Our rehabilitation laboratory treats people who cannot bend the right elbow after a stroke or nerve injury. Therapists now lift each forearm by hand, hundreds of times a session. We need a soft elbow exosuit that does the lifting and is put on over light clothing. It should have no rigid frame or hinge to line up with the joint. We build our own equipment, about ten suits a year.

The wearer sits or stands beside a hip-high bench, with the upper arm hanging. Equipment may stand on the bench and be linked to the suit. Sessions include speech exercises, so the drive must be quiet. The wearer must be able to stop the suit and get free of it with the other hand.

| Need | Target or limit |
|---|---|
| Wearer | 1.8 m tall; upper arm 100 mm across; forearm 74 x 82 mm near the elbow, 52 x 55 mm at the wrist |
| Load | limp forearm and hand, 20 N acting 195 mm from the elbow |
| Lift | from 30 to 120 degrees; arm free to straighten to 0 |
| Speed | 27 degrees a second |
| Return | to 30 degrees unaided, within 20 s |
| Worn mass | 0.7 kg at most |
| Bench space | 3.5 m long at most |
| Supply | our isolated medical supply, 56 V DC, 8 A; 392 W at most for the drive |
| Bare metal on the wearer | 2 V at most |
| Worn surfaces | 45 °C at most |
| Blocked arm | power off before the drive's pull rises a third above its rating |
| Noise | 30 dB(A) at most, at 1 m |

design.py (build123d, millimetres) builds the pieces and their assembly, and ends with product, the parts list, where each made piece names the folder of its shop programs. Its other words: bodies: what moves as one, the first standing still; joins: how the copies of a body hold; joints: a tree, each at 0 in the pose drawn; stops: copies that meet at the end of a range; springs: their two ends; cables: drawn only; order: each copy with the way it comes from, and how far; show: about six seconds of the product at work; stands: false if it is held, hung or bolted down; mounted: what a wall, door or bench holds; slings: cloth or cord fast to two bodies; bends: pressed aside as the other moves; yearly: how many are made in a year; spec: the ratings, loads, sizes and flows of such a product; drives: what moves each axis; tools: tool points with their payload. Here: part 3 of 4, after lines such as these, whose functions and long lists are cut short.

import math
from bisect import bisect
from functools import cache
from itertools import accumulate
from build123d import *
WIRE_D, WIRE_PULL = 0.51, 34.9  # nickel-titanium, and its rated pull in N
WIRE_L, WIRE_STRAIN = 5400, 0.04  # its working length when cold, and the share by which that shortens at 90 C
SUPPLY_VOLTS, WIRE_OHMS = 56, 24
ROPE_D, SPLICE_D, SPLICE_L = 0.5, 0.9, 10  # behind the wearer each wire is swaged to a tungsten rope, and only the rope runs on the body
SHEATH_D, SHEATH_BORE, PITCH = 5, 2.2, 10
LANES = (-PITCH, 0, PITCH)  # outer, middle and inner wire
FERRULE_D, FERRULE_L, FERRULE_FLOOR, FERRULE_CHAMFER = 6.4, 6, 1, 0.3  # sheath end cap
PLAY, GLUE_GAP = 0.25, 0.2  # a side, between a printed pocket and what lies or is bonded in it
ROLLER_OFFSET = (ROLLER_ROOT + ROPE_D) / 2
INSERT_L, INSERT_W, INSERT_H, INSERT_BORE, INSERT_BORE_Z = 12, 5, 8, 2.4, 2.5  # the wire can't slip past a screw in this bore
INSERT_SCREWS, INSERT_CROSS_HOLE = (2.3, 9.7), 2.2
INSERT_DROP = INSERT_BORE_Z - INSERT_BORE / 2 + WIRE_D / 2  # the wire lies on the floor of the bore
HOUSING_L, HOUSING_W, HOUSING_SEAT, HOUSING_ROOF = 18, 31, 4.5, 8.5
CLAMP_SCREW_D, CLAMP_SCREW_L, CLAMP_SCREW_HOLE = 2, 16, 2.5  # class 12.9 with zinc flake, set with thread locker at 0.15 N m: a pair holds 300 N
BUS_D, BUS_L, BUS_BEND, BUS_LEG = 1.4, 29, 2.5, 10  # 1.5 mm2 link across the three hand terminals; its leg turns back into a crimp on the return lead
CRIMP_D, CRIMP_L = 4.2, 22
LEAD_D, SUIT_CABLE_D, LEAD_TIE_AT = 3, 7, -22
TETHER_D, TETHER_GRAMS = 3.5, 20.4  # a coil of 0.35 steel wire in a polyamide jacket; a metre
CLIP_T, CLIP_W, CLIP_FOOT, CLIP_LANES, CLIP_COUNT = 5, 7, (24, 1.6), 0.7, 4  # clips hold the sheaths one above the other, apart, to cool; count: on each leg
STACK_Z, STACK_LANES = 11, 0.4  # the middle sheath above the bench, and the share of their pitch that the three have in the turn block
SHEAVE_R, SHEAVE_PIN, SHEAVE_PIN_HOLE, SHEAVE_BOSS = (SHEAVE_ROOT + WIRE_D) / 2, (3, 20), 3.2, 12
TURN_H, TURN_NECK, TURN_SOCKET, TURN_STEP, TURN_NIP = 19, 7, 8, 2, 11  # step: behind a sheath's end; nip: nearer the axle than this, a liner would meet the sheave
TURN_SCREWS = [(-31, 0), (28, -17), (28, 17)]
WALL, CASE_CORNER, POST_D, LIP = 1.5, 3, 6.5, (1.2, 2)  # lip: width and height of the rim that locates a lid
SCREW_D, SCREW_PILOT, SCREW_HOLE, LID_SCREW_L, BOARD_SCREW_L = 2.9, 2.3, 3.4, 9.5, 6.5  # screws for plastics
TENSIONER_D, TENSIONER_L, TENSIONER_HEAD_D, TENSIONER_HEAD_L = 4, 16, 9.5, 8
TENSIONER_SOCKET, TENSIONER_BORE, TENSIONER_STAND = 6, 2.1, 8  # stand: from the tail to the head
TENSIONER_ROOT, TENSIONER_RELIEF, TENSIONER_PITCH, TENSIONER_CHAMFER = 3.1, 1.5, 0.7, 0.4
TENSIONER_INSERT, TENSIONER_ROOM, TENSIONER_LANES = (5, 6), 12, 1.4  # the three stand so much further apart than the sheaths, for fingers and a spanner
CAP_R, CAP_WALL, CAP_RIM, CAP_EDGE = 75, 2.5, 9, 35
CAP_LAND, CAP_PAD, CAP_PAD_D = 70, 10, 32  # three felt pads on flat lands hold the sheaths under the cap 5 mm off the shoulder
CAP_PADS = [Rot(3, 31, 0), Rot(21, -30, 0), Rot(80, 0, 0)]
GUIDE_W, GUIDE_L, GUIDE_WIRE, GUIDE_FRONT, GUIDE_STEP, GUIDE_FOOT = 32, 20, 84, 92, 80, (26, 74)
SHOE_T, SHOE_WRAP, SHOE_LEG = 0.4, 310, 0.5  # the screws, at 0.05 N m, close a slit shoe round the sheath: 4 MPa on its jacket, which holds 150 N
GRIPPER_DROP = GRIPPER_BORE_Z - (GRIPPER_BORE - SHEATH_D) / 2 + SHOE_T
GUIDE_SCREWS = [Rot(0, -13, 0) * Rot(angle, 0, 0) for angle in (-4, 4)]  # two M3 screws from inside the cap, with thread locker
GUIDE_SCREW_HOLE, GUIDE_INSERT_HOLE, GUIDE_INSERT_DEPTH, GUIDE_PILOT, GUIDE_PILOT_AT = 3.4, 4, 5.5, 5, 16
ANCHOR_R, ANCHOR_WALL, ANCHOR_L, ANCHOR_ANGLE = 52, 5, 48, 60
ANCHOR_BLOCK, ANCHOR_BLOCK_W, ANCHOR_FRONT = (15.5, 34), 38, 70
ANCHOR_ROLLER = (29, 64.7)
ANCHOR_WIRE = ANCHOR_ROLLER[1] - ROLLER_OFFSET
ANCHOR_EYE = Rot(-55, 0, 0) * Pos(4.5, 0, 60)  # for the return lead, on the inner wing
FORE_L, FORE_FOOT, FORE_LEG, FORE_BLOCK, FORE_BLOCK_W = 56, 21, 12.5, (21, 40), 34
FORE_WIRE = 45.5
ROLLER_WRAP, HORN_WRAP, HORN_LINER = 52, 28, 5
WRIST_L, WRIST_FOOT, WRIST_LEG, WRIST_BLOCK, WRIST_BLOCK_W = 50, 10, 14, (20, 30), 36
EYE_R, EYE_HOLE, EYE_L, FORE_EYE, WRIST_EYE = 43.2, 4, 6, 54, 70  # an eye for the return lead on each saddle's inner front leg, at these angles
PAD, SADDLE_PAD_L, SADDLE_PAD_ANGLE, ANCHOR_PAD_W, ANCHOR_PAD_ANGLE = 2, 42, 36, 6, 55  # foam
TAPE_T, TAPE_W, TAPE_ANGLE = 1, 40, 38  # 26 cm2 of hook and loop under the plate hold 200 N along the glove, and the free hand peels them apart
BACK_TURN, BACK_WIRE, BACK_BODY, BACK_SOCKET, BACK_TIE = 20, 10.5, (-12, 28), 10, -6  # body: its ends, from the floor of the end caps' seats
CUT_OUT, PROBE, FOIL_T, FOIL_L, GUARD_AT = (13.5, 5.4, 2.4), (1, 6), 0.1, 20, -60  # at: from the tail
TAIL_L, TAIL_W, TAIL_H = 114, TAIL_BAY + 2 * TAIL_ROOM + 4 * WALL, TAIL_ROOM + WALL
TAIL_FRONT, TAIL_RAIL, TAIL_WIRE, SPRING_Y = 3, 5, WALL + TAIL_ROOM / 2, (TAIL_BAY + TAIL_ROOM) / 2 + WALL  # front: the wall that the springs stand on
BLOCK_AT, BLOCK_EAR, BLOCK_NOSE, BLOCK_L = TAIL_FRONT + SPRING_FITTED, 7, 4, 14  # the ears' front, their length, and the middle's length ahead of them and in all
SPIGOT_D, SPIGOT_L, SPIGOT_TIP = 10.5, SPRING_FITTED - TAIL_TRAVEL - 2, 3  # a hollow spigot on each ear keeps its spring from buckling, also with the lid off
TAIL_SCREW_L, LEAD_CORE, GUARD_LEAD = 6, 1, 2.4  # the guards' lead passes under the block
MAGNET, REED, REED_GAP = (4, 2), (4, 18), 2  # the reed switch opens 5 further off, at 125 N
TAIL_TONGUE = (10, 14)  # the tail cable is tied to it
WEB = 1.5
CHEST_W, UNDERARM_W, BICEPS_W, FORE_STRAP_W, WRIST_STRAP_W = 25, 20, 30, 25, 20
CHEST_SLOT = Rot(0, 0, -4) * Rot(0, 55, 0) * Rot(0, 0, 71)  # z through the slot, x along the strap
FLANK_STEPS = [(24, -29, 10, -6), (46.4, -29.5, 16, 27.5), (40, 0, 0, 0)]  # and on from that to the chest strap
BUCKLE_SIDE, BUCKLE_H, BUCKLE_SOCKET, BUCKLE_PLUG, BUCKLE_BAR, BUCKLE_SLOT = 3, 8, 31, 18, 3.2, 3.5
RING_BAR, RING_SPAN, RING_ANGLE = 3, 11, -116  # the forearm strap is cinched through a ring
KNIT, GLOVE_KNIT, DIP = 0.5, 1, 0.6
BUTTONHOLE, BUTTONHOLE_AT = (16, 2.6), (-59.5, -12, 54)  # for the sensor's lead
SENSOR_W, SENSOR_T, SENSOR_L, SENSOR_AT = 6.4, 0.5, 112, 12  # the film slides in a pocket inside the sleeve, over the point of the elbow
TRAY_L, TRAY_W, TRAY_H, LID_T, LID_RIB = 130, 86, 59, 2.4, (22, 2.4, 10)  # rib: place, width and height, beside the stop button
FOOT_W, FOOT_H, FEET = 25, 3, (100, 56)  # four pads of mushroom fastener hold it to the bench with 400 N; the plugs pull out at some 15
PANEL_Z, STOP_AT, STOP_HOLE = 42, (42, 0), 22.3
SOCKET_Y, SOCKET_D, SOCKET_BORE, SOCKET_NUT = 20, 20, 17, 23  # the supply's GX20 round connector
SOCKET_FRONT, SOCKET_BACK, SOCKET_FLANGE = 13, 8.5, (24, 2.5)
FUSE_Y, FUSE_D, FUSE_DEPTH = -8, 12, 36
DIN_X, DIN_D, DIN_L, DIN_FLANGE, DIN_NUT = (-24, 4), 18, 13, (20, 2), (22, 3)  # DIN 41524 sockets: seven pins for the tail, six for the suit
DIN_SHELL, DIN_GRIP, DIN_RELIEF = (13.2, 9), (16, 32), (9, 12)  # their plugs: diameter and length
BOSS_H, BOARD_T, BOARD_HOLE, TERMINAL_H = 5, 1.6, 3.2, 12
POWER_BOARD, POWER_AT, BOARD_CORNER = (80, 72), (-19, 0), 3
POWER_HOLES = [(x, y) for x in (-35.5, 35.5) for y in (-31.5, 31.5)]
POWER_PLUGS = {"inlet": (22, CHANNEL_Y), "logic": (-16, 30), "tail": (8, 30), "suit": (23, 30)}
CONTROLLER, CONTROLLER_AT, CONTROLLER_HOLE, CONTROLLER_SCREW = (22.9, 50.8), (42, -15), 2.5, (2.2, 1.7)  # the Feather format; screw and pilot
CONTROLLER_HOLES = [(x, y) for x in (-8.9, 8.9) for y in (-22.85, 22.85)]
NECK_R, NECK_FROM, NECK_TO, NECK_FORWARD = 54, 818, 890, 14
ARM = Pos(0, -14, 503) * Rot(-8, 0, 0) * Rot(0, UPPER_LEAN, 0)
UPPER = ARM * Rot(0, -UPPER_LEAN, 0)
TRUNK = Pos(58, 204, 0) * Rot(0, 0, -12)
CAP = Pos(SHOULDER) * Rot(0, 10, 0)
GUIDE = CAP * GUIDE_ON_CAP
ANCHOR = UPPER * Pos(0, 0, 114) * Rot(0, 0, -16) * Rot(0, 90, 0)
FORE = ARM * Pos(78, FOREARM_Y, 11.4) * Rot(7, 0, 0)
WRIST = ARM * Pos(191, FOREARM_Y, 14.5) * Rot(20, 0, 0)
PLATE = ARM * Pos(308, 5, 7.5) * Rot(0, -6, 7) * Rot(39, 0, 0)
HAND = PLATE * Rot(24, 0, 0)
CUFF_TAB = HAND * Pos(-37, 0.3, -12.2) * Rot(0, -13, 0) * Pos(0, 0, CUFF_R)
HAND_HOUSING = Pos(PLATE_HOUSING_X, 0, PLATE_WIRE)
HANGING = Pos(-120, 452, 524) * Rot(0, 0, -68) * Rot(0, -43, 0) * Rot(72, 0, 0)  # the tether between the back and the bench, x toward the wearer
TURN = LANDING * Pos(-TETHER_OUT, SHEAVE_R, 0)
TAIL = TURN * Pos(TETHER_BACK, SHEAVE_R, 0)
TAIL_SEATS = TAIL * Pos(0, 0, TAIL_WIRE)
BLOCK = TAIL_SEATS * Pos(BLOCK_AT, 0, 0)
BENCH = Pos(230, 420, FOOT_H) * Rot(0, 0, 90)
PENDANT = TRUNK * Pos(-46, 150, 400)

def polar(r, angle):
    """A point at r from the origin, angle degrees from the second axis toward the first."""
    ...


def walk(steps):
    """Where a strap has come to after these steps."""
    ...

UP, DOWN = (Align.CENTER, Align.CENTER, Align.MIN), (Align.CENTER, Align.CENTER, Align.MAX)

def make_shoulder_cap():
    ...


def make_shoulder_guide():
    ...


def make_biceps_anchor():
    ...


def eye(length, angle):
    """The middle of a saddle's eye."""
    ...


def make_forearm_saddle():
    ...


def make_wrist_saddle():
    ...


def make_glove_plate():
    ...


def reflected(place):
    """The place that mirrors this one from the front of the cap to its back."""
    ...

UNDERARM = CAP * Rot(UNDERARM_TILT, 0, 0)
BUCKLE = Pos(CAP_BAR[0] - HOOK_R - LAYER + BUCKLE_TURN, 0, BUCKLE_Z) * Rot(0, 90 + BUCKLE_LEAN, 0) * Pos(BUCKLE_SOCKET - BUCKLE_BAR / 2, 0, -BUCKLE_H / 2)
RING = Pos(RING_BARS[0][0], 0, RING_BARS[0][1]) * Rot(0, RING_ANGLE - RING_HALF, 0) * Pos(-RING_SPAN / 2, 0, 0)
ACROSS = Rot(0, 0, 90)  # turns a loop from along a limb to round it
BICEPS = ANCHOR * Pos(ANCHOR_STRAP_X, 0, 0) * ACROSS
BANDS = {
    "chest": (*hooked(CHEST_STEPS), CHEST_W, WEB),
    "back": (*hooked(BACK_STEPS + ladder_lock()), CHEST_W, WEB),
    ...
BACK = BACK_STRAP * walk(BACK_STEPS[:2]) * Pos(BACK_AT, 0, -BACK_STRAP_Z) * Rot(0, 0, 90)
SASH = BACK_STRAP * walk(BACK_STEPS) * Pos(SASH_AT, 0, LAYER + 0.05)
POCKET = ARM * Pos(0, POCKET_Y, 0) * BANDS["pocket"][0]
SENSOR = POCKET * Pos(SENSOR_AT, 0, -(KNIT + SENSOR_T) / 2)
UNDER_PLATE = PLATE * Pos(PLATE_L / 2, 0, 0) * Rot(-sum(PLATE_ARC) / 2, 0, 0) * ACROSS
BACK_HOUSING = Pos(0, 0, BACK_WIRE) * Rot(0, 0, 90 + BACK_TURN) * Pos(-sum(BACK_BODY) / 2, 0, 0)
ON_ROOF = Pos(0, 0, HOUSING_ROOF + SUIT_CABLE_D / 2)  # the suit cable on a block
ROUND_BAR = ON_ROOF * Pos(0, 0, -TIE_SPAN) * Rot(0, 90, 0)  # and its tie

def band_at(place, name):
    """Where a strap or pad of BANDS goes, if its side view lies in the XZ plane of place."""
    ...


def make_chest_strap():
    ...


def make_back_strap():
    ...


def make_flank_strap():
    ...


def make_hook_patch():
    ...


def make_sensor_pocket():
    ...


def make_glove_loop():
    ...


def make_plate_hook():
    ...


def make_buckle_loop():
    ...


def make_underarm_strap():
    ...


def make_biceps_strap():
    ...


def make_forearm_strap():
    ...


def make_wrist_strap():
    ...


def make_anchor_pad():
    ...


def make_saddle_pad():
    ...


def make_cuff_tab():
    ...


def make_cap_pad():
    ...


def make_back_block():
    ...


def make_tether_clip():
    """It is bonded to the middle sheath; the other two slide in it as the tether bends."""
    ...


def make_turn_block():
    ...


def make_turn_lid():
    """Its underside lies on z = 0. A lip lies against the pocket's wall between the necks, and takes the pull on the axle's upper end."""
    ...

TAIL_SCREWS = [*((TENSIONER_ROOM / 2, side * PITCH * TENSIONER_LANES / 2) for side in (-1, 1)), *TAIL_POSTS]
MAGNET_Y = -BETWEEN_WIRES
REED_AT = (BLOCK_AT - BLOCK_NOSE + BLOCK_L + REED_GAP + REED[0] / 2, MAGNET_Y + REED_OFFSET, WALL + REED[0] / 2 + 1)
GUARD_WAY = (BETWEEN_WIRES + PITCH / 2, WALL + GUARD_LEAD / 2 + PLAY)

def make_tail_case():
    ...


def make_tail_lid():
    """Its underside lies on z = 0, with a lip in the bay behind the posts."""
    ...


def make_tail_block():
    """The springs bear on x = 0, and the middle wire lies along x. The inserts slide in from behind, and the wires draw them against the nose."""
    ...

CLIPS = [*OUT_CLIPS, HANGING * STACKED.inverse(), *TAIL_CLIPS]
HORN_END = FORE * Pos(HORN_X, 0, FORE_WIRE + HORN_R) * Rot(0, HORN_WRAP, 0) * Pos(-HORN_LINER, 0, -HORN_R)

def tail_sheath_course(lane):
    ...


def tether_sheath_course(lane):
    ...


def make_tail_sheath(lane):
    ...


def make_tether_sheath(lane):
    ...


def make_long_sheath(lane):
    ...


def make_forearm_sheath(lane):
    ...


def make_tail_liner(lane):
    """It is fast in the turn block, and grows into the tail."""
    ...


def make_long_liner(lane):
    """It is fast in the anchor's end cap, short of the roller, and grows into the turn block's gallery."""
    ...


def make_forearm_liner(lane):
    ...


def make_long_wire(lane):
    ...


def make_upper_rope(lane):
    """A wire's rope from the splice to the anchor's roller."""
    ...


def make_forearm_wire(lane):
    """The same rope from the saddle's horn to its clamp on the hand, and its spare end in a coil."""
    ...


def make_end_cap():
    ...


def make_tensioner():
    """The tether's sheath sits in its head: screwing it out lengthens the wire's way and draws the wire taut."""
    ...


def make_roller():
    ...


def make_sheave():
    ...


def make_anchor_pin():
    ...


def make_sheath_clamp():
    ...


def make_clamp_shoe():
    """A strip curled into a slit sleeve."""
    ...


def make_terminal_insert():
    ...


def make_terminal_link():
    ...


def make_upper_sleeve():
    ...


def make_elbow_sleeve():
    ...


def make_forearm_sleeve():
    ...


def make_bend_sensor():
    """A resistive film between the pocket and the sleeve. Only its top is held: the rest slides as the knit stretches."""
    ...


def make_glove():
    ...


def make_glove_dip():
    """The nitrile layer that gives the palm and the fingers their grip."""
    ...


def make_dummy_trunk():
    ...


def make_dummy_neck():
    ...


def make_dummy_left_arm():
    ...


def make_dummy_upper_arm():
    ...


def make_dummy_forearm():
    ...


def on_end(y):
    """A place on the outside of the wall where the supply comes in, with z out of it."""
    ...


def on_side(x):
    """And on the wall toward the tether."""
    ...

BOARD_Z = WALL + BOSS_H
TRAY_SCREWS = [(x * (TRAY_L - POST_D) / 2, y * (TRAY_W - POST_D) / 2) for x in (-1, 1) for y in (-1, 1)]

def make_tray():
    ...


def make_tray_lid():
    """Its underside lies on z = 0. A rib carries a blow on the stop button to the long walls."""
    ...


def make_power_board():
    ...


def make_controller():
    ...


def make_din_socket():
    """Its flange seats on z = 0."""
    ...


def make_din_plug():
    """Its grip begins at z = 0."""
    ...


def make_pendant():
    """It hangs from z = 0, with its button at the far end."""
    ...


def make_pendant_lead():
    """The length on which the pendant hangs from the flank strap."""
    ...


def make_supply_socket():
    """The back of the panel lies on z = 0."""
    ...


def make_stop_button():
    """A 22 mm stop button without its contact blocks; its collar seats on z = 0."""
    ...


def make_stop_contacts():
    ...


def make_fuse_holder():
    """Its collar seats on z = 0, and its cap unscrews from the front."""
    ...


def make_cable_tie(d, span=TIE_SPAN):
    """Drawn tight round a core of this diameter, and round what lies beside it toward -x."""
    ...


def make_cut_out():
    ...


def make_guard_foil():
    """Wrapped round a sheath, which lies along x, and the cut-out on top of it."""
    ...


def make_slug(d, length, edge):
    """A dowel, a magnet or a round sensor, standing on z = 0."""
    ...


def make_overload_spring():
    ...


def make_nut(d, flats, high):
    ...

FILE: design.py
def make_screw(d, length, head, high, edge, key=0):
    """A screw whose head has an edge of this radius, and a hexagon socket for this key or else a cross recess."""
    with BuildPart() as screw:
        Cylinder(d / 2, length, align=DOWN)
        chamfer(screw.edges().group_by(Axis.Z)[0], 0.12 * d)
        Cylinder(head / 2, high, align=UP)
        fillet(screw.edges().group_by(Axis.Z)[-1], edge)
        with BuildSketch(Plane.XY.offset(high)):
            if key:
                RegularPolygon(key / 2, 6, major_radius=False)
            else:
                Rectangle(d, 0.25 * d)
                Rectangle(0.25 * d, d)
        extrude(amount=-0.6 * high, mode=Mode.SUBTRACT)
    return screw.part


def make_tapping_screw(d, length):
    with BuildPart() as screw:
        add(make_screw(d, length - 0.68 * d, 1.9 * d, 0.83 * d, 0.35 * d))
        with Locations((0, 0, -length)):
            Cone(0.1 * d, d / 2, 0.8 * d, align=UP)
    return screw.part


def make_set_screw(d, length, key):
    with BuildPart() as screw:
        Cylinder(d / 2, length, align=DOWN)
        chamfer(screw.edges().group_by(Axis.Z)[0], 0.12 * d)
        with BuildSketch():
            RegularPolygon(key / 2, 6, major_radius=False)
        extrude(amount=-d, mode=Mode.SUBTRACT)
    return screw.part


def make_bush(d, bore, length, align):
    with BuildPart() as bush:
        Cylinder(d / 2, length, align=align)
        Hole(bore / 2)
    return bush.part


def make_foot():
    with BuildPart() as foot:
        Box(FOOT_W, FOOT_W, FOOT_H, align=DOWN)
    return foot.part


def make_strap_ring():
    with BuildPart() as ring:
        with BuildLine() as middle:
            FilletPolyline(*[(x * RING_SPAN / 2, y * (FORE_STRAP_W / 2 + RING_BAR)) for x, y in ((-1, -1), (1, -1), (1, 1), (-1, 1))], radius=RING_BAR, close=True)
        with BuildSketch(Plane.XZ):
            with Locations((RING_SPAN / 2, 0)):
                Circle(RING_BAR / 2)
        sweep(path=middle.wire())
    return ring.part


# Side-release buckle for a strap of this width: its back lies on z = 0, the halves meet at x = 0

def make_buckle_socket(strap):
    width = strap + 2 * BUCKLE_SIDE
    with BuildPart() as socket:
        with BuildSketch():
            RectangleRounded(BUCKLE_SOCKET, width, 2.5, align=(Align.MAX, Align.CENTER))
            with Locations(*[(-13, side * (width / 2 + 3)) for side in (-1, 1)]):
                Ellipse(6.5, 6, mode=Mode.SUBTRACT)  # bays where fingers reach the prongs
        extrude(amount=BUCKLE_H)
        with BuildSketch(Plane.XZ):
            Polygon((0, 0), (0, BUCKLE_H), (-16, BUCKLE_H), (-BUCKLE_SOCKET, BUCKLE_H - 2.2), (-BUCKLE_SOCKET, 2.2), (-16, 0), align=None)
        extrude(amount=width, both=True, mode=Mode.INTERSECT)
        with Locations((0, 0, BUCKLE_H / 2)):
            Box(21, width - 4, BUCKLE_H - 2.8, align=(Align.MAX, Align.CENTER, Align.CENTER), mode=Mode.SUBTRACT)
            with Locations((-13, 0)):
                Box(14, width + 1, BUCKLE_H - 2.8, mode=Mode.SUBTRACT)
            with Locations((BUCKLE_BAR + BUCKLE_SLOT / 2 - BUCKLE_SOCKET, 0)):
                Box(BUCKLE_SLOT, strap + 1, BUCKLE_H, mode=Mode.SUBTRACT)
    return socket.part


def make_buckle_plug(strap):
    width = strap + 2 * BUCKLE_SIDE
    arm = width / 2 - 2.2
    with BuildPart() as plug:
        with BuildSketch(Plane.XY.offset(1.6)):
            Polygon((1, arm - 2.2), (1, arm), (-6.2, arm), (-6.2, width / 2), (-13, width / 2 - 1), (-20, arm - 4.8), (-20, arm - 6.3), (-13, arm - 2.2), align=None)  # prong
            mirror(about=Plane.XZ)
            with Locations((1, 0)):
                Rectangle(18, 3, align=(Align.MAX, Align.CENTER))
        extrude(amount=BUCKLE_H - 3.2)
        with BuildSketch(Plane.XZ):
            Polygon((0.1, 0), (0.1, BUCKLE_H), (3.6, BUCKLE_H), (BUCKLE_PLUG, BUCKLE_H - 2.4), (BUCKLE_PLUG, 2.4), (3.6, 0), align=None)
        extrude(amount=width / 2, both=True)
        with Locations(*[(BUCKLE_PLUG + BUCKLE_SLOT / 2 - k * (BUCKLE_BAR + BUCKLE_SLOT), 0, BUCKLE_H / 2) for k in (1, 2)]):
            Box(BUCKLE_SLOT, strap + 1, BUCKLE_H, mode=Mode.SUBTRACT)
    return plug.part


# Places of the small pieces

def lanes(place, x, z=0, turn=0, spread=1):
    """Three places across a block, with their z turned toward its x."""
    return [place * Pos(x, y * spread, z) * Rot(0, turn, 0) for y in LANES]

def clamp_screws(clamps, length, tips, spread=1):
    """The two screws of each of three clamps, with their tips so far above the wire's middle."""
    return [place for x, tip in zip(INSERT_SCREWS, tips) for place in lanes(clamps, x, tip + length, 0, spread)]


HAND_SEATS, BACK_SEATS = PLATE * HAND_HOUSING, BACK * BACK_HOUSING
HAND_TERMINALS, TAIL_TERMINALS = HAND_SEATS * Pos(HOUSING_L - INSERT_L, 0, 0), BLOCK * Pos(BLOCK_L - BLOCK_NOSE - INSERT_L, 0, 0)
SHEATH_CLAMPS = GUIDE * Pos(PLAY - INSERT_L / 2, 0, GUIDE_WIRE)
SHOE = ACROSS * Rot(0, SHOE_WRAP / 2 - 90, 0) * Pos(-SHOE_LEG, 0, -(SHEATH_D + SHOE_T) / 2)  # its slit lies square to the screws
TERMINALS = [*lanes(TAIL_TERMINALS, 0, -INSERT_DROP, 0, TENSIONER_LANES), *lanes(HAND_TERMINALS, 0, -INSERT_DROP)]
END_CAPS = [*lanes(ANCHOR, ANCHOR_BLOCK[0] + FERRULE_L, ANCHOR_WIRE, -90), *lanes(FORE, FORE_BLOCK[1] - FERRULE_L, FORE_WIRE, 90), *lanes(HAND_SEATS, HOUSING_SEAT, 0, -90),
            *lanes(BACK_SEATS, 0, 0, 90)]
# A terminal's first screw grips the wire or rope alone, and its second the link or a lead's ferrule as well
CLAMP_SCREWS = clamp_screws(SHEATH_CLAMPS, CLAMP_SCREW_L, [SHEATH_D / 2 + SHOE_T] * 2) + clamp_screws(HAND_TERMINALS, CLAMP_SCREW_L, (ROPE_D / 2, ROPE_D / 2 + BUS_D))
SET_SCREWS = clamp_screws(TAIL_TERMINALS, TAIL_SCREW_L, (WIRE_D / 2, WIRE_D / 2 + LEAD_CORE), TENSIONER_LANES)
GUIDE_WASHERS = [GUIDE * place * Pos(0, 0, math.sqrt((CAP_R - CAP_WALL) ** 2 - 3.5 ** 2)) * Rot(180, 0, 0) for place in GUIDE_SCREWS]
LID_SCREWS = [place * Pos(x, y, z) for place, screws, z in ((BENCH, TRAY_SCREWS, TRAY_H + LID_T), (TAIL, TAIL_SCREWS, TAIL_H + WALL), (TURN, TURN_SCREWS, TURN_H + WALL)) for x, y in screws]
ANCHOR_AXLE = ANCHOR * Pos(ANCHOR_ROLLER[0], 0, ANCHOR_ROLLER[1]) * Rot(90, 0, 0)
LINK = HAND_TERMINALS * Pos(INSERT_SCREWS[1], BUS_L / 2 + 2 - HOUSING_W / 2, (ROPE_D + BUS_D) / 2) * Rot(-90, 0, 0)
CRIMP = LINK * Pos(-BUS_BEND, 0, BUS_L / 2 + BUS_BEND) * Rot(0, -90, 0)
LEAD_TIE = HAND_SEATS * Pos(LEAD_TIE_AT, PITCH, 0) * Rot(-90, 0, 0) * Rot(0, 90, 0)
BAND_TIE = SASH * BANDS["flank"][0] * walk(BANDS["flank"][1][:-2]) * Pos(FLANK_STEPS[1][0] / 2, -CHEST_W / 2, (LEAD_D - WEB) / 2) * Rot(-90, 0, 0) * Rot(0, 90, 0)
IN_BAND_TIE = BAND_TIE * Pos(-CHEST_W - LEAD_D / 2, 0, 0) * Rot(0, 90, 0)
CABLE_TIES = [BACK_SEATS * Pos(BACK_TIE, 0, 0), TAIL_SEATS * Pos(TAIL_L + TAIL_TONGUE[0] / 2, 0, 0) * ON_ROOF.inverse()]
GUARDS = lanes(TAIL_SEATS, GUARD_AT, 0, 0, TENSIONER_LANES)
PROBE_AT = polar((TETHER_D + PROBE[0]) / 2, math.degrees(math.acos((TETHER_D - PROBE[0]) / (TETHER_D + PROBE[0]))))  # in the nook between sheath and cut-out
SPRINGS = [TAIL_SEATS * Pos(TAIL_FRONT, side * SPRING_Y, 0) * Rot(0, 90, 0) for side in (-1, 1)]
SOCKET = BENCH * on_end(SOCKET_Y) * Pos(0, 0, -WALL)
FUSE, STOP = BENCH * on_end(FUSE_Y), BENCH * Pos(*STOP_AT, TRAY_H + LID_T)
TAIL_SOCKET, SUIT_SOCKET = (BENCH * on_side(x) for x in DIN_X)
POWER, BRAIN = (BENCH * Pos(*at, BOARD_Z) for at in (POWER_AT, CONTROLLER_AT))

if __name__ == "__main__":
    end_cap, tensioner, roller, insert, sheath_clamp = make_end_cap(), make_tensioner(), make_roller(), make_terminal_insert(), make_sheath_clamp()
    cap_pad, anchor_pad, saddle_pad, foot = make_cap_pad(), make_anchor_pad(), make_saddle_pad(), make_foot()
    lock_nut, washer = make_nut(TENSIONER_D, 7, 3.2), make_bush(7, 3.2, 0.5, UP)
    clamp_screw, set_screw = make_screw(CLAMP_SCREW_D, CLAMP_SCREW_L, 3.8, 2, 0.2, 1.5), make_set_screw(CLAMP_SCREW_D, TAIL_SCREW_L, 0.9)
    guide_screw, guide_insert = make_screw(3, 8, 5.7, 1.65, 1.4, 2), make_bush(GUIDE_INSERT_HOLE, 3, 4, DOWN)
    lid_screw, board_screw, controller_screw = (make_tapping_screw(*size) for size in ((SCREW_D, LID_SCREW_L), (SCREW_D, BOARD_SCREW_L), (CONTROLLER_SCREW[0], BOARD_SCREW_L)))
    sheave, spring, cut_out, probe, foil = make_sheave(), make_overload_spring(), make_cut_out(), make_slug(*PROBE, 0.1), make_guard_foil()
    din_nut = make_bush(DIN_NUT[0], DIN_D, DIN_NUT[1], DOWN)
    tensioner_insert = make_bush(TENSIONER_INSERT[0], TENSIONER_D, TENSIONER_INSERT[1], DOWN)
    shoe, clip, cable_tie, splice = make_clamp_shoe(), make_tether_clip(), make_cable_tie(SUIT_CABLE_D), make_bush(SPLICE_D, ROPE_D, SPLICE_L, UP)
    assembly = Compound(children=[
        TRUNK * make_dummy_trunk(),  # Dummy trunk-1
        TRUNK * Pos(NECK_FORWARD, 0, NECK_FROM) * make_dummy_neck(),  # Dummy neck-1
        TRUNK * make_dummy_left_arm(),  # Dummy left arm-1
        ARM * make_dummy_upper_arm(),  # Dummy upper arm-1
        ARM * make_dummy_forearm(),  # Dummy forearm-1
        ARM * make_upper_sleeve(),  # Upper sleeve-1
        ARM * make_elbow_sleeve(),  # Elbow sleeve-1
        ARM * make_forearm_sleeve(),  # Forearm sleeve-1
        POCKET * make_sensor_pocket(),  # Sensor pocket-1
        SENSOR * make_bend_sensor(),  # Bend sensor-1
        HAND * make_glove(),  # Glove-1
        HAND * make_glove_dip(),  # Glove dip-1
        band_at(UNDER_PLATE, "glove loop") * make_glove_loop(),  # Glove loop-1
        band_at(CUFF_TAB * ACROSS, "cuff tab") * make_cuff_tab(),  # Cuff tab-1
        CAP * make_shoulder_cap(),  # Shoulder cap-1
        *[CAP * place * Pos(0, 0, CAP_LAND - CAP_PAD) * cap_pad for place in CAP_PADS],  # Cap pad
        GUIDE * make_shoulder_guide(),  # Shoulder guide-1
        *[GUIDE * place * Pos(0, 0, CAP_R) * Rot(180, 0, 0) * guide_insert for place in GUIDE_SCREWS],  # Guide insert
        *[place * washer for place in GUIDE_WASHERS],  # Guide washer
        *[place * Pos(0, 0, 0.5) * guide_screw for place in GUIDE_WASHERS],  # Guide screw
        *[place * sheath_clamp for place in lanes(SHEATH_CLAMPS, 0, -GRIPPER_DROP)],  # Sheath clamp
        *[place * SHOE * shoe for place in lanes(SHEATH_CLAMPS, INSERT_L / 2)],  # Clamp shoe
        band_at(CAP * CHEST_SLOT, "chest") * make_chest_strap(),  # Chest strap-1
        band_at(CAP * reflected(CHEST_SLOT), "back") * make_back_strap(),  # Back strap-1
        band_at(SASH, "flank") * make_flank_strap(),  # Flank strap-1
        SASH * Rot(0, 0, 180) * make_buckle_socket(CHEST_W),  # Sash socket-1
        SASH * Rot(0, 0, 180) * make_buckle_plug(CHEST_W),  # Sash plug-1
        band_at(UNDERARM, "buckle loop") * make_buckle_loop(),  # Buckle loop-1
        band_at(UNDERARM, "underarm") * make_underarm_strap(),  # Underarm strap-1
        UNDERARM * BUCKLE * make_buckle_socket(UNDERARM_W),  # Buckle socket-1
        UNDERARM * BUCKLE * make_buckle_plug(UNDERARM_W),  # Buckle plug-1
        BACK * make_back_block(),  # Back block-1
        PENDANT * make_pendant(),  # Stop pendant-1
        Pos() * make_pendant_lead(),  # Pendant lead-1
        BAND_TIE * make_cable_tie(LEAD_D, CHEST_W + LEAD_D / 2),  # Band tie-1
        TURN * make_turn_block(),  # Turn block-1
        TURN * Pos(0, 0, STACK_Z - SHEAVE_PIN[1] / 2) * make_slug(*SHEAVE_PIN, 0.3),  # Sheave pin-1
        *[TURN * Pos(0, 0, STACK_Z + y * STACK_LANES) * sheave for y in LANES],  # Sheave
        TURN * Pos(0, 0, TURN_H) * make_turn_lid(),  # Turn lid-1
        *[place * Pos(0, 0, TETHER_D / 2) * cut_out for place in GUARDS],  # Thermal cut-out
        *[place * Pos(-PROBE[1] / 2, *PROBE_AT) * Rot(0, 90, 0) * probe for place in GUARDS],  # Temperature probe
        *[place * foil for place in GUARDS],  # Guard foil
        TAIL * make_tail_case(),  # Tail case-1
        TAIL * Pos(0, 0, TAIL_H) * make_tail_lid(),  # Tail lid-1
        BLOCK * make_tail_block(),  # Tail block-1
        *[place * spring for place in SPRINGS],  # Overload spring
        BLOCK * Pos(BLOCK_L - BLOCK_NOSE, MAGNET_Y, REED_AT[2] - TAIL_WIRE) * Rot(0, -90, 0) * make_slug(*MAGNET, 0.1),  # Magnet-1
        TAIL * Pos(REED_AT) * Rot(90, 0, 0) * Pos(0, 0, -REED[1] / 2) * make_slug(*REED, 0.3),  # Reed switch-1
        *[place * tensioner_insert for place in lanes(TAIL_SEATS, 0, 0, -90, TENSIONER_LANES)],  # Tensioner insert
        *[place * tensioner for place in lanes(TAIL_SEATS, -TENSIONER_STAND, 0, -90, TENSIONER_LANES)],  # Tensioner
        *[place * lock_nut for place in lanes(TAIL_SEATS, 0, 0, -90, TENSIONER_LANES)],  # Lock nut
        *[place * ROUND_BAR * cable_tie for place in CABLE_TIES],  # Cable tie
        *[place * clip for place in CLIPS],  # Tether clip
        ANCHOR * make_biceps_anchor(),  # Biceps anchor-1
        *[band_at(ANCHOR * Pos(x, 0, 0) * ACROSS, "anchor pad") * anchor_pad for x in (1 + ANCHOR_PAD_W / 2, ANCHOR_L - 1 - ANCHOR_PAD_W / 2)],  # Anchor pad
        band_at(BICEPS, "biceps") * make_biceps_strap(),  # Biceps strap-1
        ANCHOR_AXLE * make_anchor_pin(),  # Anchor pin-1
        *[ANCHOR_AXLE * Pos(0, 0, -y) * roller for y in LANES],  # Roller
        FORE * make_forearm_saddle(),  # Forearm saddle-1
        WRIST * make_wrist_saddle(),  # Wrist saddle-1
        *[band_at(place * Pos(length / 2, 0, 0) * ACROSS, "saddle pad") * saddle_pad for place, length in ((FORE, FORE_L), (WRIST, WRIST_L))],  # Saddle pad
        band_at(FORE * Pos(FORE_L / 2, 0, 0) * ACROSS, "forearm") * make_forearm_strap(),  # Forearm strap-1
        band_at(FORE * Pos(FORE_L / 2, 0, 0) * ACROSS, "hook patch") * make_hook_patch(),  # Hook patch-1
        FORE * Pos(FORE_L / 2, 0, 0) * ACROSS * RING * make_strap_ring(),  # Strap ring-1
        band_at(WRIST * Pos(WRIST_L / 2, 0, 0) * ACROSS, "wrist") * make_wrist_strap(),  # Wrist strap-1
        PLATE * make_glove_plate(),  # Glove plate-1
        band_at(UNDER_PLATE, "plate hook") * make_plate_hook(),  # Plate hook-1
        *[place * insert for place in TERMINALS],  # Terminal insert
        *[place * set_screw for place in SET_SCREWS],  # Set screw
        *[place * clamp_screw for place in CLAMP_SCREWS],  # Clamp screw
        LINK * make_terminal_link(),  # Terminal link-1
        CRIMP * make_bush(CRIMP_D, BUS_D, CRIMP_L, UP),  # Lead crimp-1
        LEAD_TIE * make_cable_tie(SHEATH_D),  # Lead tie-1
        *[place * end_cap for place in END_CAPS],  # End cap
        Pos() * make_tail_sheath(LANES[0]),  # Tail sheath A-1
        Pos() * make_tail_sheath(LANES[1]),  # Tail sheath B-1
        Pos() * make_tail_sheath(LANES[2]),  # Tail sheath C-1
        Pos() * make_tether_sheath(LANES[0]),  # Tether sheath A-1
        Pos() * make_tether_sheath(LANES[1]),  # Tether sheath B-1
        Pos() * make_tether_sheath(LANES[2]),  # Tether sheath C-1
        Pos() * make_long_sheath(LANES[0]),  # Long sheath A-1
        Pos() * make_long_sheath(LANES[1]),  # Long sheath B-1
        Pos() * make_long_sheath(LANES[2]),  # Long sheath C-1
        Pos() * make_forearm_sheath(LANES[0]),  # Forearm sheath A-1
        Pos() * make_forearm_sheath(LANES[1]),  # Forearm sheath B-1
        Pos() * make_forearm_sheath(LANES[2]),  # Forearm sheath C-1
        Pos() * make_tail_liner(LANES[0]),  # Tail liner A-1
        Pos() * make_tail_liner(LANES[1]),  # Tail liner B-1
        Pos() * make_tail_liner(LANES[2]),  # Tail liner C-1
        Pos() * make_long_liner(LANES[0]),  # Long liner A-1
        Pos() * make_long_liner(LANES[1]),  # Long liner B-1
        Pos() * make_long_liner(LANES[2]),  # Long liner C-1
        Pos() * make_forearm_liner(LANES[0]),  # Forearm liner A-1
        Pos() * make_forearm_liner(LANES[1]),  # Forearm liner B-1
        Pos() * make_forearm_liner(LANES[2]),  # Forearm liner C-1
        Pos() * make_long_wire(LANES[0]),  # Long wire A-1
        Pos() * make_long_wire(LANES[1]),  # Long wire B-1
        Pos() * make_long_wire(LANES[2]),  # Long wire C-1
        *[place * splice for place in lanes(HANGING, -SPLICE_L / 2, 0, 90, CLIP_LANES)],  # Wire splice
        Pos() * make_upper_rope(LANES[0]),  # Upper rope A-1
        Pos() * make_upper_rope(LANES[1]),  # Upper rope B-1
        Pos() * make_upper_rope(LANES[2]),  # Upper rope C-1
        Pos() * make_forearm_wire(LANES[0]),  # Forearm wire A-1
        Pos() * make_forearm_wire(LANES[1]),  # Forearm wire B-1
        Pos() * make_forearm_wire(LANES[2]),  # Forearm wire C-1
        BENCH * make_tray(),  # Tray-1
        BENCH * Pos(0, 0, TRAY_H) * make_tray_lid(),  # Tray lid-1
        *[place * lid_screw for place in LID_SCREWS],  # Lid screw
        *[BENCH * place * foot for place in GridLocations(*FEET, 2, 2)],  # Foot
        POWER * make_power_board(),  # Power board-1
        BRAIN * make_controller(),  # Controller-1
        *[POWER * Pos(x, y, BOARD_T) * board_screw for x, y in POWER_HOLES],  # Board screw
        *[BRAIN * Pos(x, y, BOARD_T) * controller_screw for x, y in CONTROLLER_HOLES],  # Controller screw
        STOP * make_stop_button(),  # Stop button-1
        STOP * Pos(0, 0, -LID_T) * make_bush(29, 22, 6, DOWN),  # Stop nut-1
        STOP * make_stop_contacts(),  # Stop contacts-1
        FUSE * make_fuse_holder(),  # Fuse holder-1
        FUSE * Pos(0, 0, -WALL - 4) * make_nut(FUSE_D, 14, 4),  # Fuse nut-1
        SOCKET * make_supply_socket(),  # Supply socket-1
        SOCKET * Pos(0, 0, WALL) * make_nut(SOCKET_D, SOCKET_NUT, 2),  # Socket nut-1
        TAIL_SOCKET * make_din_socket(),  # Tail socket-1
        SUIT_SOCKET * make_din_socket(),  # Suit socket-1
        *[place * Pos(0, 0, -WALL) * din_nut for place in (TAIL_SOCKET, SUIT_SOCKET)],  # Ring nut
        TAIL_SOCKET * Pos(0, 0, DIN_FLANGE[1]) * make_din_plug(),  # Tail plug-1
        SUIT_SOCKET * Pos(0, 0, DIN_FLANGE[1]) * make_din_plug(),  # Suit plug-1
    ])


# The product

def copies(name, *numbers):
    """Names of copies: one number counts them from 1, two give the first and the last."""
    first, last = numbers if len(numbers) == 2 else (1, *numbers)
    return [f"{name}-{k}" for k in range(first, last + 1)]


def three(name):
    return [f"{name} {letter}-1" for letter in "ABC"]


def spot(place, *at):
    return [round(v, 2) for v in (place * Pos(*at)).position]


def way(place, *along):
    return [round(v, 4) for v in ((place * Pos(*along)).position - place.position).normalized()]


def made(material, finish, *names, **more):
    return {name: {"folder": name.lower().replace(" ", "_"), "material": material, "finish": finish, **more} for name in names}


def bought(what, material, finish, **more):
    return {"bought": what, "material": material, "finish": finish, **more}


def lengths(name, *stock, **more):
    """Three lengths of the same stock, one for each wire."""
    return {f"{name} {letter}": bought(*stock, flexible=True, **more) for letter in "ABC"}


def thread(d, pitch, z0, z1, male=True):
    return [{"male": male, "d": d, "pitch": pitch, "from": [0, 0, z0], "to": [0, 0, z1]}]


WHITE, BLACK, CLOTH, SKIN, SHIRT = "#f4f1e4 plastic", "#1c1c1e plastic", "#1b1b1e fabric", "#d9a886 paint", "#484846 fabric"
SLEEVES = ["Upper sleeve", "Elbow sleeve", "Forearm sleeve"]
DUMMY = {"Dummy trunk": SHIRT, "Dummy neck": SKIN, "Dummy left arm": SKIN, "Dummy upper arm": SHIRT, "Dummy forearm": SKIN}
WIRE = (f"shape memory wire actuator, nickel-titanium {WIRE_D} x {WIRE_L} mm with a swaged tungsten rope, 90 C, {WIRE_PULL} N over {WIRE_L * WIRE_STRAIN:.0f} mm, "
        f"{WIRE_OHMS} ohm {SUPPLY_VOLTS} V {SUPPLY_VOLTS / WIRE_OHMS:.1f} A", "nickel-titanium", "#4a3a30 paint")
ROPE = (WIRE[0], "tungsten", WIRE[2])
SHEATH = ("Bowden sheath 5 mm, steel coil in a plastic jacket", "PVC", BLACK)
TETHER = (f"Bowden sheath {TETHER_D} mm, steel coil in a plastic jacket", "PA6", BLACK)
LINER = ("PTFE tube 2 x 1.3", "PTFE", "white plastic")
CLASP = ("side-release buckle for 20 mm webbing, long pattern, 49 x 26 x 8", "acetal (POM)", BLACK)
SASH_CLASP = ("side-release buckle for 25 mm webbing, 49 x 31 x 8", "acetal (POM)", BLACK)
GLOVE, E_STOP = "knitted work glove, nitrile dipped, size 9", "emergency stop button 22 mm, 40 mm head, twist release, 2 NC, in series 60 V DC 10 A resistive"
TIE = ("cable tie 2.5 x 100, nylon, 80 N", "PA6", BLACK)
SLEEVE = "compression arm sleeve, seamless stretch knit with an elastic hem, size L"
DIN_PAIRS = {name: f"DIN round connector, {pins} pins, push-in plug and panel socket, 60 V 4 A a pin" for name, pins in (("Tail", 7), ("Suit", 6))}
HAND_SWITCH = "patient's hand-held stop switch on a two-core lead, latching, normally closed, 60 V 1 A"
FUSE_HOLDER = "panel fuse holder 5 x 20, 250 V 16 A, with a 10 A slow fuse"

PIECES = {
    **{name: bought("foam display dummy, 1.8 m man, with a hinged elbow", "foam", finish, prop=True) for name, finish in DUMMY.items()},
    **made("PA12", WHITE, "Shoulder cap", "Shoulder guide", "Forearm saddle", "Wrist saddle", "Glove plate", "Back block"),
    **made("PA12", WHITE, "Turn block", "Turn lid", "Tail case", "Tail lid", "Tail block", "Tray", "Tray lid"),
    **made("PA12", BLACK, "Biceps anchor", "Tether clip"),
    **made("fabric", CLOTH, "Chest strap", "Back strap", "Flank strap", "Buckle loop", "Underarm strap", "Biceps strap", "Forearm strap", "Hook patch", "Wrist strap", "Cuff tab"),
    **made("fabric", CLOTH, "Sensor pocket"),
    **made("felt", "grey felt", "Cap pad"),
    **made("foam", "black foam", "Anchor pad", "Saddle pad"),
    **made("alloy steel 42CrMo4", "blackened steel", "Tensioner", threads=thread(TENSIONER_D, TENSIONER_PITCH, -TENSIONER_RELIEF, -TENSIONER_L)),
    **made("brass C260", "nickel", "End cap"),
    **made("brass C260", "brass", "Clamp shoe", flexible=True),
    **made("brass C360", "brass", "Roller", "Terminal insert", "Sheath clamp"),
    **made("copper", "copper", "Terminal link"),
    **made("stainless spring steel 301", "stainless steel", "Anchor pin"),
    **made("phenolic laminate", "#6b4226 plastic", "Sheave"),
    **made("spring steel", "steel", "Overload spring"),
    **made("FR4", "green", "Power board"),
    **lengths("Tail sheath", *TETHER, grams=round(Wire(tail_sheath_course(0)).length * TETHER_GRAMS / 1000)),
    **lengths("Tether sheath", *TETHER, grams=round(Wire(tether_sheath_course(0)).length * TETHER_GRAMS / 1000)),
    **lengths("Long sheath", *SHEATH, grams=23), **lengths("Forearm sheath", *SHEATH, grams=9),
    **lengths("Tail liner", *LINER), **lengths("Long liner", *LINER), **lengths("Forearm liner", *LINER),
    # The upper rope runs on unbroken as the forearm's wire; the bare span between them is among the cables
    **lengths("Long wire", *WIRE, grams=7.1), **lengths("Upper rope", *ROPE, grams=2.1), **lengths("Forearm wire", *ROPE, grams=1.5),
    "Wire splice": bought(f"swage sleeve {SPLICE_D} x {SPLICE_L} for 0.5 mm rope", "stainless steel 304", "stainless steel"),
    "Thermal cut-out": bought("bimetal thermal cut-out 55 C, normally closed, 13.5 x 5.4 x 2.4, gold contacts, 24 V 2 A", "PBT-GF30", WHITE, grams=0.4),
    "Temperature probe": bought(f"NTC thermistor probe 10 k, {PROBE[0]} x {PROBE[1]}, 3 V", "PET", "#b08040 plastic"),
    "Guard foil": bought(f"self-adhesive copper foil tape {FOIL_L} x {FOIL_T}", "copper", "copper", flexible=True),
    "Reed switch": bought("reed switch in a plastic barrel 4 x 18, normally open, pull-in 2 mT, drop-out 1.4 mT, 100 V 0.5 A", "PBT-GF30", BLACK, grams=0.6),
    "Magnet": {"bought": f"MAGNET {MAGNET[0]}x{MAGNET[1]}"},
    "Sheave pin": bought(f"hardened dowel pin {SHEAVE_PIN[0]} m6 x {SHEAVE_PIN[1]}, steel, ISO 8734", "hardened steel, 60 HRC", "ground steel", grams=1.11),
    "Stop pendant": bought(HAND_SWITCH, "ABS", "#c0281e plastic", grams=14),
    "Pendant lead": bought(HAND_SWITCH, "PVC", BLACK, flexible=True),
    **{name: bought(SLEEVE, "fabric", CLOTH) for name in SLEEVES},
    **{name: bought(f"hook-and-loop tape {TAPE_W} wide, self-adhesive hook and sew-on loop", "fabric", CLOTH) for name in ("Glove loop", "Plate hook")},
    "Glove": bought(GLOVE, "fabric", "#b0642f fabric", grams=14),
    "Glove dip": bought(GLOVE, "rubber NBR", "#2e2e2e rubber", grams=10),
    "Bend sensor": bought(f"resistive bend sensor {SENSOR_W} x {SENSOR_L}, 10 k flat, 3 V", "PET", "#b08040 plastic", flexible=True, grams=1),
    "Buckle socket": bought(*CLASP),
    "Buckle plug": bought(*CLASP),
    "Sash socket": bought(*SASH_CLASP),
    "Sash plug": bought(*SASH_CLASP),
    "Strap ring": bought("rectangular strap ring 25 mm", "acetal (POM)", BLACK),
    "Guide insert": {"bought": "INSERT M3x4"},
    "Guide washer": {"bought": "ISO7089 M3"},
    "Guide screw": {"bought": "ISO7380 M3x8"},
    "Tensioner insert": {"bought": f"INSERT M{TENSIONER_D}x{TENSIONER_INSERT[1]}"},
    "Lock nut": {"bought": f"ISO4032 M{TENSIONER_D}"},
    "Clamp screw": {"bought": f"ISO4762 M{CLAMP_SCREW_D}x{CLAMP_SCREW_L}", "finish": "zinc steel"},
    "Set screw": {"bought": f"ISO4026 M{CLAMP_SCREW_D}x{TAIL_SCREW_L}"},
    "Cable tie": bought(*TIE, flexible=True, grams=0.3),
    "Lead tie": bought(*TIE, flexible=True, grams=0.3),
    "Band tie": bought(*TIE, flexible=True, grams=0.3),
    "Lead crimp": bought("insulated butt splice for 1.5 mm2, 19 A", "PA6", BLACK, grams=0.8),
    "Foot": bought(f"self-adhesive nylon mushroom fastener, both halves, {FOOT_W} x {FOOT_W} x {FOOT_H}, 100 N", "PA6", BLACK, grams=1),
    "Lid screw": {"bought": f"TAPPING {SCREW_D}x{LID_SCREW_L}"},
    "Board screw": {"bought": f"TAPPING {SCREW_D}x{BOARD_SCREW_L}"},
    "Controller screw": {"bought": f"TAPPING {CONTROLLER_SCREW[0]}x{BOARD_SCREW_L}"},
    "Controller": bought("32-bit microcontroller development board, STM32F405, Feather format, 5 V 1 W", "FR4", "#1f6a3a plastic", grams=7),
    **{f"{name} socket": bought(what, "zinc", "nickel", grams=9, threads=thread(DIN_D, 0.75, 0, -DIN_L)) for name, what in DIN_PAIRS.items()},
    **{f"{name} plug": bought(what, "PA6", BLACK, grams=9) for name, what in DIN_PAIRS.items()},
    "Ring nut": bought("ring nut M18 x 0.75", "brass C360", "nickel", threads=thread(DIN_D, 0.75, 0, -DIN_NUT[1], False)),
    "Stop button": bought(E_STOP, "PA6", "#c0281e plastic", grams=28, threads=thread(22, 1.5, 0, -13)),
    "Stop contacts": bought(E_STOP, "PA6", BLACK, grams=28),
    "Stop nut": bought("fixing ring M22 x 1.5", "PA6", BLACK, grams=4, threads=thread(22, 1.5, 0, -6, False)),
    "Fuse holder": bought(FUSE_HOLDER, "PA6", BLACK, grams=8, threads=thread(FUSE_D, 1, 0, -12)),
    "Fuse nut": bought("panel nut M12 x 1, 4 high", "PA6", BLACK, threads=thread(FUSE_D, 1, 0, 4, False)),
    "Supply socket": bought("GX20 2-pin panel socket 250 V 10 A", "zinc", "nickel", grams=16, threads=thread(SOCKET_D, 1, 0, SOCKET_FRONT)),
    "Socket nut": bought("panel nut M20 x 1", "brass C360", "nickel", threads=thread(SOCKET_D, 1, 0, 2, False)),
}

FOREARM = ["Dummy forearm-1", "Forearm sleeve-1", "Glove-1", "Glove dip-1", "Cuff tab-1", "Glove loop-1", "Plate hook-1",
           "Forearm saddle-1", "Wrist saddle-1", *copies("Saddle pad", 2), "Forearm strap-1", "Hook patch-1", "Strap ring-1", "Wrist strap-1",
           "Glove plate-1", *copies("Terminal insert", 4, 6), *copies("Clamp screw", 7, 12), "Terminal link-1", "Lead crimp-1", "Lead tie-1",
           *copies("End cap", 4, 9), *three("Forearm sheath"), *three("Forearm liner"), *three("Forearm wire")]
TAIL_BLOCK = ["Tail block-1", "Magnet-1", *copies("Terminal insert", 3), *copies("Set screw", 6)]

CAPPED = list(zip(copies("End cap", len(END_CAPS)), [*three("Long sheath"), *three("Forearm sheath") * 2, *three("Long sheath")],
                  [block for block in ("Biceps anchor-1", "Forearm saddle-1", "Glove plate-1", "Back block-1") for _ in LANES]))
JOINS = [
    *(["Sensor pocket-1", f"{name}-1", "sew"] for name in SLEEVES[1:]), ["Cuff tab-1", "Glove-1", "sew"],
    ["Glove loop-1", "Glove-1", "sew"], ["Plate hook-1", "Glove plate-1", "glue"],  # the plate peels off the glove, which can then be washed or changed
    ["Bend sensor-1", "Sensor pocket-1", "sew"],  # one tack round its top end, not through the film; it is snipped to wash the sleeve
    *([pad, "Shoulder cap-1", "glue"] for pad in copies("Cap pad", len(CAP_PADS))), *([pad, "Biceps anchor-1", "glue"] for pad in copies("Anchor pad", 2)),
    ["Saddle pad-1", "Forearm saddle-1", "glue"], ["Saddle pad-2", "Wrist saddle-1", "glue"], ["Anchor pin-1", "Biceps anchor-1", "glue"],

    # The inserts are knurled, and are melted in
    *([insert, "Shoulder guide-1", "press"] for insert in copies("Guide insert", 2)), *([insert, "Tail case-1", "press"] for insert in copies("Tensioner insert", 3)),
    # The end caps stay in their blocks; sheaths, liners and wires draw out of them to be changed
    *([cap, sheath, "press"] for cap, sheath, _ in CAPPED), *([cap, block, "glue"] for cap, _, block in CAPPED),
    *([sheath, block, "glue"] for name, block in (("Tether sheath", "Back block-1"), ("Tether sheath", "Turn block-1"), ("Tail sheath", "Turn block-1")) for sheath in three(name)),
    *([*pair, "press"] for pair in zip(three("Tail sheath")[::-1], copies("Tensioner", 3))),
    *([clip, "Tether sheath B-1" if k <= CLIP_COUNT else "Tail sheath B-1", "glue"] for k, clip in enumerate(copies("Tether clip", len(CLIPS)))),
    *([*pair, "crimp"] for name in ("Long wire", "Upper rope") for pair in zip(copies("Wire splice", 3), three(name))), ["Lead crimp-1", "Terminal link-1", "crimp"],
    # Heat-conducting adhesive fills the nooks under each foil
    *([*pair, "glue"] for inside in (three("Tail sheath")[::-1], copies("Thermal cut-out", 3), copies("Temperature probe", 3)) for pair in zip(copies("Guard foil", 3), inside)),
    ["Magnet-1", "Tail block-1", "glue"], ["Reed switch-1", "Tail case-1", "glue"], ["Back block-1", "Back strap-1", "sew"],
    # Each of these straps goes round a bar and is sewn to itself, not to the bar
    *([strap, "Shoulder cap-1", "tie"] for strap in ("Chest strap-1", "Back strap-1", "Underarm strap-1")), ["Forearm strap-1", "Strap ring-1", "tie"],
    ["Buckle loop-1", "Shoulder cap-1", "sew"], ["Buckle loop-1", "Buckle socket-1", "sew"],
    ["Underarm strap-1", "Buckle plug-1", "tie"], ["Back strap-1", "Sash plug-1", "tie"],  # ladder locks
    ["Flank strap-1", "Sash socket-1", "sew"], ["Flank strap-1", "Chest strap-1", "sew"], ["Hook patch-1", "Forearm strap-1", "sew"],
    # The arm straps are drawn tight round the sleeve and close on themselves by hook and loop
    ["Biceps strap-1", "Upper sleeve-1", "tie"], ["Forearm strap-1", "Forearm sleeve-1", "tie"], ["Wrist strap-1", "Forearm sleeve-1", "tie"],
    ["Cable tie-1", "Back block-1", "tie"], ["Cable tie-2", "Tail case-1", "tie"], ["Band tie-1", "Flank strap-1", "tie"], ["Lead tie-1", "Forearm sheath C-1", "tie"],
    *([foot, "Tray-1", "glue"] for foot in copies("Foot", 4)),
]

WORLD = Location()
BACKWARD, FORWARD, BELOW, OUTSIDE = (-1, 0, 0), (1, 0, 0), (0, 0, -1), (0, -1, 0)


def put(names, place=WORLD, along=(0, 0, 1), travel=30):
    return {"put": names, "from": way(place, *along), "travel": travel}


def laid(how, *names):
    return [{"put": [name], "in_place": how} for name in names]


def group(name, *steps):
    return {"group": name, "steps": list(steps)}


def into_guide(name):
    return [put([copy], GUIDE * place, BELOW, 20) for copy, place in zip(copies(name, 2), GUIDE_SCREWS)]


ORDER = [
    put([f"{name}-1" for name in DUMMY]),
    # Bench unit
    group("tray", put(["Tray-1"]), put(copies("Foot", 4), WORLD, BELOW, 10)), put(["@tray"]),
    put(["Power board-1", "Controller-1"], travel=TRAY_H), put([*copies("Board screw", 4), *copies("Controller screw", 4)], travel=TRAY_H),
    put(["Supply socket-1"], SOCKET, BELOW, 14), put(["Socket nut-1"], SOCKET),
    put(["Fuse holder-1"], FUSE, travel=40), put(["Fuse nut-1"], FUSE, BELOW, 35),
    put(["Tail socket-1", "Suit socket-1"], TAIL_SOCKET), put(copies("Ring nut", 2), TAIL_SOCKET, BELOW, 14),
    group("lid", put(["Tray lid-1"]), put(["Stop button-1"], STOP), put(["Stop nut-1"], STOP, BELOW, 15), put(["Stop contacts-1"], STOP, BELOW, 10)),
    put(["@lid"], travel=TRAY_H), put(copies("Lid screw", 4)),
    # Tail and turn block. The springs go onto their spigots drawn together by two ties of thin lacing tape, which are cut once the block is in
    group("tensioners", put(copies("Tensioner", 3)), put(copies("Lock nut", 3), TAIL, FORWARD, 20)),
    group("block", put(["Tail block-1"]), put([*copies("Terminal insert", 3), "Magnet-1"], TAIL, FORWARD, 14), put(copies("Overload spring", 2), TAIL, BACKWARD, SPIGOT_L + 10)),
    put(["Tail case-1"]), put(copies("Tensioner insert", 3), TAIL, BACKWARD, 10), put(["@tensioners"], TAIL, BACKWARD, 12), put(["Reed switch-1"]), put(["@block"]),
    put(["Turn block-1"]), put(["Sheave pin-1"]), *(put([sheave]) for sheave in copies("Sheave", 3)),
    # The pocket is sewn into the sleeve, and the loop patch on the glove, before these are pulled on
    {"put": [f"{name}-1" for name in SLEEVES], "in_place": "threaded"}, *laid("threaded", "Sensor pocket-1", "Bend sensor-1"),
    {"put": ["Glove-1", "Glove dip-1"], "in_place": "threaded"}, put(["Cuff tab-1"], CUFF_TAB, BELOW), put(["Glove loop-1", "Plate hook-1"], UNDER_PLATE),
    # Shoulder and harness
    group("clamps", put(copies("Sheath clamp", 3)), put(copies("Clamp shoe", 3), GUIDE, FORWARD, 14)),
    group("guide", put(["Shoulder guide-1"]), *into_guide("Guide insert"), put(["@clamps"], GUIDE, BELOW), put(copies("Clamp screw", 6), GUIDE)),
    group("cap", put(["Shoulder cap-1"]), put(["@guide"], GUIDE), *into_guide("Guide washer"), *into_guide("Guide screw"),
          *(put([pad], CAP * place, BELOW, 10) for pad, place in zip(copies("Cap pad", 3), CAP_PADS))),
    put(["@cap"], CAP, (0, -0.6, 0.8), 120),
    put(["Back block-1"], BACK), put(["Sash socket-1", "Sash plug-1"], SASH), *laid("threaded", "Chest strap-1", "Back strap-1", "Flank strap-1"),
    put(["Buckle socket-1", "Buckle plug-1"], UNDERARM * BUCKLE), *laid("threaded", "Buckle loop-1", "Underarm strap-1"),
    # Arm
    group("anchor", put(["Biceps anchor-1"]), put(copies("Anchor pad", 2), ANCHOR, BELOW), put(copies("Roller", 3), ANCHOR, FORWARD, 15), put(["Anchor pin-1"], ANCHOR, OUTSIDE, 70)),
    put(["@anchor"], ANCHOR), *laid("wound", "Biceps strap-1"),
    group("saddle", put(["Forearm saddle-1"]), put(["Saddle pad-1"], FORE, BELOW)),
    put(["@saddle"], FORE, (1, 0, 1)), put(["Strap ring-1"], FORE, OUTSIDE), *laid("wound", "Forearm strap-1", "Hook patch-1"),
    group("wrist", put(["Wrist saddle-1"]), put(["Saddle pad-2"], WRIST, BELOW)),
    put(["@wrist"], WRIST), *laid("wound", "Wrist strap-1"),
    group("plate", put(["Glove plate-1"]), put(copies("Terminal insert", 4, 6), PLATE, BELOW), put(["Terminal link-1"], PLATE, (0, 1, 0), 40), put(["Lead crimp-1"], PLATE, BACKWARD, 12)),
    put(["@plate"], UNDER_PLATE),
    # Actuator. Each liner is flared and slid into its sheath, and each wire swaged to its rope, before they are threaded
    put(copies("End cap", 3), ANCHOR, BACKWARD, 10), put(copies("End cap", 4, 6), FORE, FORWARD, 10), put(copies("End cap", 7, 9), PLATE, BACKWARD, 10),
    put(copies("End cap", 10, 12), BACK_SEATS, FORWARD), put(copies("Tether clip", len(CLIPS))), put(copies("Wire splice", 3), HANGING, FORWARD),
    *laid("threaded", *(name for piece in ("Tail sheath", "Tether sheath", "Long sheath", "Forearm sheath", "Tail liner", "Long liner", "Forearm liner") for name in three(piece))),
    *laid("threaded", *(name for piece in ("Long wire", "Upper rope", "Forearm wire") for name in three(piece))),
    put(copies("Temperature probe", 3)), put(copies("Thermal cut-out", 3)), *laid("wound", *copies("Guard foil", 3)),
    put(copies("Clamp screw", 7, 12), PLATE), put(copies("Set screw", 6)), put(["Tail lid-1", "Turn lid-1"]), put(copies("Lid screw", 5, len(LID_SCREWS))),
    put(["Stop pendant-1", "Pendant lead-1"], TRUNK, (-1, 0, -1)), *laid("tied", *copies("Cable tie", 2), "Lead tie-1", "Band tie-1"), put(["Tail plug-1", "Suit plug-1"], TAIL_SOCKET),
]


def fixed(place, at, along=None):
    """A point of a cable on the wearer or the bench, with its way in that place's axes; without one it runs on toward the next point."""
    return "wearer", (place * Pos(at)).position, along and way(place, *along)


def moving(*station):
    return "forearm", *fixed(*station)[1:]


def sliding(*station):
    return "tail block", *fixed(*station)[1:]


def cable(d, finish, *stations):
    points = [point for _, point, _ in stations]
    onward = [way(WORLD, *(after - before)) for before, after in zip(points[:1] + points, points[1:] + points[-1:])]
    return {"d": d, "finish": finish, "through": [[link, spot(WORLD, *point), along or free] for (link, point, along), free in zip(stations, onward)]}


def span(y):
    """A rope's bare length from the roller to the horn. The whole wire's shortening gathers here."""
    def on_roller(angle):
        return fixed(ANCHOR * Pos(ANCHOR_ROLLER[0], y, ANCHOR_ROLLER[1]) * Rot(0, -angle, 0), (0, 0, -ROLLER_OFFSET), FORWARD)

    return cable(ROPE_D, "steel", on_roller(0), on_roller(ROLLER_WRAP), moving(HORN_END, (0, y, 0), FORWARD))


def slack_loop(lane):
    """A wire's lead from its terminal, in a loop that pays out as the tail block gives way."""
    y, side, r = lane * TENSIONER_LANES, 1 if lane > 0 else -1, 5.5
    loop, z = TAIL_TERMINALS * Pos(INSERT_L, 0, 0.8), 0 if lane else 2
    crown = [fixed(loop, (2 * r + k * r, side * (32 - abs(k) * r), z), (1 - abs(k), -k * side, 0)) for k in (0, 1)]
    return [sliding(loop, (0, y, 0), FORWARD), fixed(loop, (r, y + side * r, z), (0, side, 0)), *crown, fixed(loop, (3 * r, side * r, z), (0, -side, 0))]


def from_socket(dy):
    """A pin at the back of the supply socket."""
    return fixed(SOCKET, (0, dy, -SOCKET_BACK), BELOW)


def from_din(socket, dx, dy):
    return fixed(socket, (dx, dy, -DIN_L), BELOW)


def to_plug(socket):
    return fixed(socket, (0, 0, DIN_FLANGE[1] + DIN_GRIP[1] + DIN_RELIEF[1]), BELOW)


def at_stop(block, end, leaving):
    """A terminal at one end of one of the stop button's two contact blocks."""
    return fixed(STOP, (5 * block, 19 * end, -39), (0, end * leaving, 0))


def at_fuse(end, leaving):
    """The fuse holder's tag on its side, or the one at its end."""
    return fixed(FUSE, (0, 0, -FUSE_DEPTH), (0, 0, -leaving)) if end else fixed(FUSE, (0, FUSE_D / 2 - 1, -24), (0, leaving, 0))


def to_board(x, y, high=TERMINAL_H):
    return fixed(POWER, (x, y, BOARD_T + high), BELOW)


def over(*at):
    return fixed(BENCH, at)


RED_LEAD, BLACK_LEAD, GREY_LEAD = "#b02820 rubber", "black rubber", "grey rubber"
INLET = POWER_PLUGS["inlet"]
SPLIT = fixed(CABLE_TIES[0] * ON_ROOF, (10, 0, 0), BACKWARD)  # where the suit cable, the tail cable and the guards' lead part into their cores
TAIL_SPLIT = fixed(TAIL_SEATS, (TAIL_L - 2 * WALL, 0, 0), FORWARD)
GUARD_SPLIT = fixed(TAIL, (-20, *GUARD_WAY), FORWARD)
UP_THE_BACK = [fixed(UPPER, (-68, 10, 150)), fixed(WORLD, (-84, 40, 680)), fixed(WORLD, (-78, 104, 770)), fixed(BACK_SEATS * ON_ROOF, (56, 6, 4)), SPLIT]
CABLES = [
    *(span(y) for y in LANES),
    # On the wearer: return lead, with the guard loop's thin core in its jacket, sensor's lead, pendant's lead and suit cable
    cable(LEAD_D, BLACK_LEAD, moving(CRIMP, (0, 0, CRIMP_L), (0, 0, 1)), moving(HAND_SEATS, (LEAD_TIE_AT, PITCH + (SHEATH_D + LEAD_D) / 2, 0), BACKWARD),
          *(moving(place * eye(length, angle), (x, 0, 0), BACKWARD) for place, length, angle in ((WRIST, WRIST_L, WRIST_EYE), (FORE, FORE_L, FORE_EYE)) for x in (EYE_L, 2 * EYE_L - length)),
          moving(ARM, (54, 36, 14)), fixed(ARM, (16, 46, 24)), *(fixed(ANCHOR * ANCHOR_EYE, (x, 0, 0), BACKWARD) for x in (ANCHOR_L - 2 * EYE_L, -EYE_L)),
          fixed(UPPER, (8, 54, 134)), fixed(UPPER, (-38, 42, 132)), *UP_THE_BACK),
    cable(2, BLACK_LEAD, fixed(SENSOR, (0, 0, -KNIT), BACKWARD), fixed(ARM, BUTTONHOLE_AT), fixed(UPPER, (-57, -8, 86)), *UP_THE_BACK),
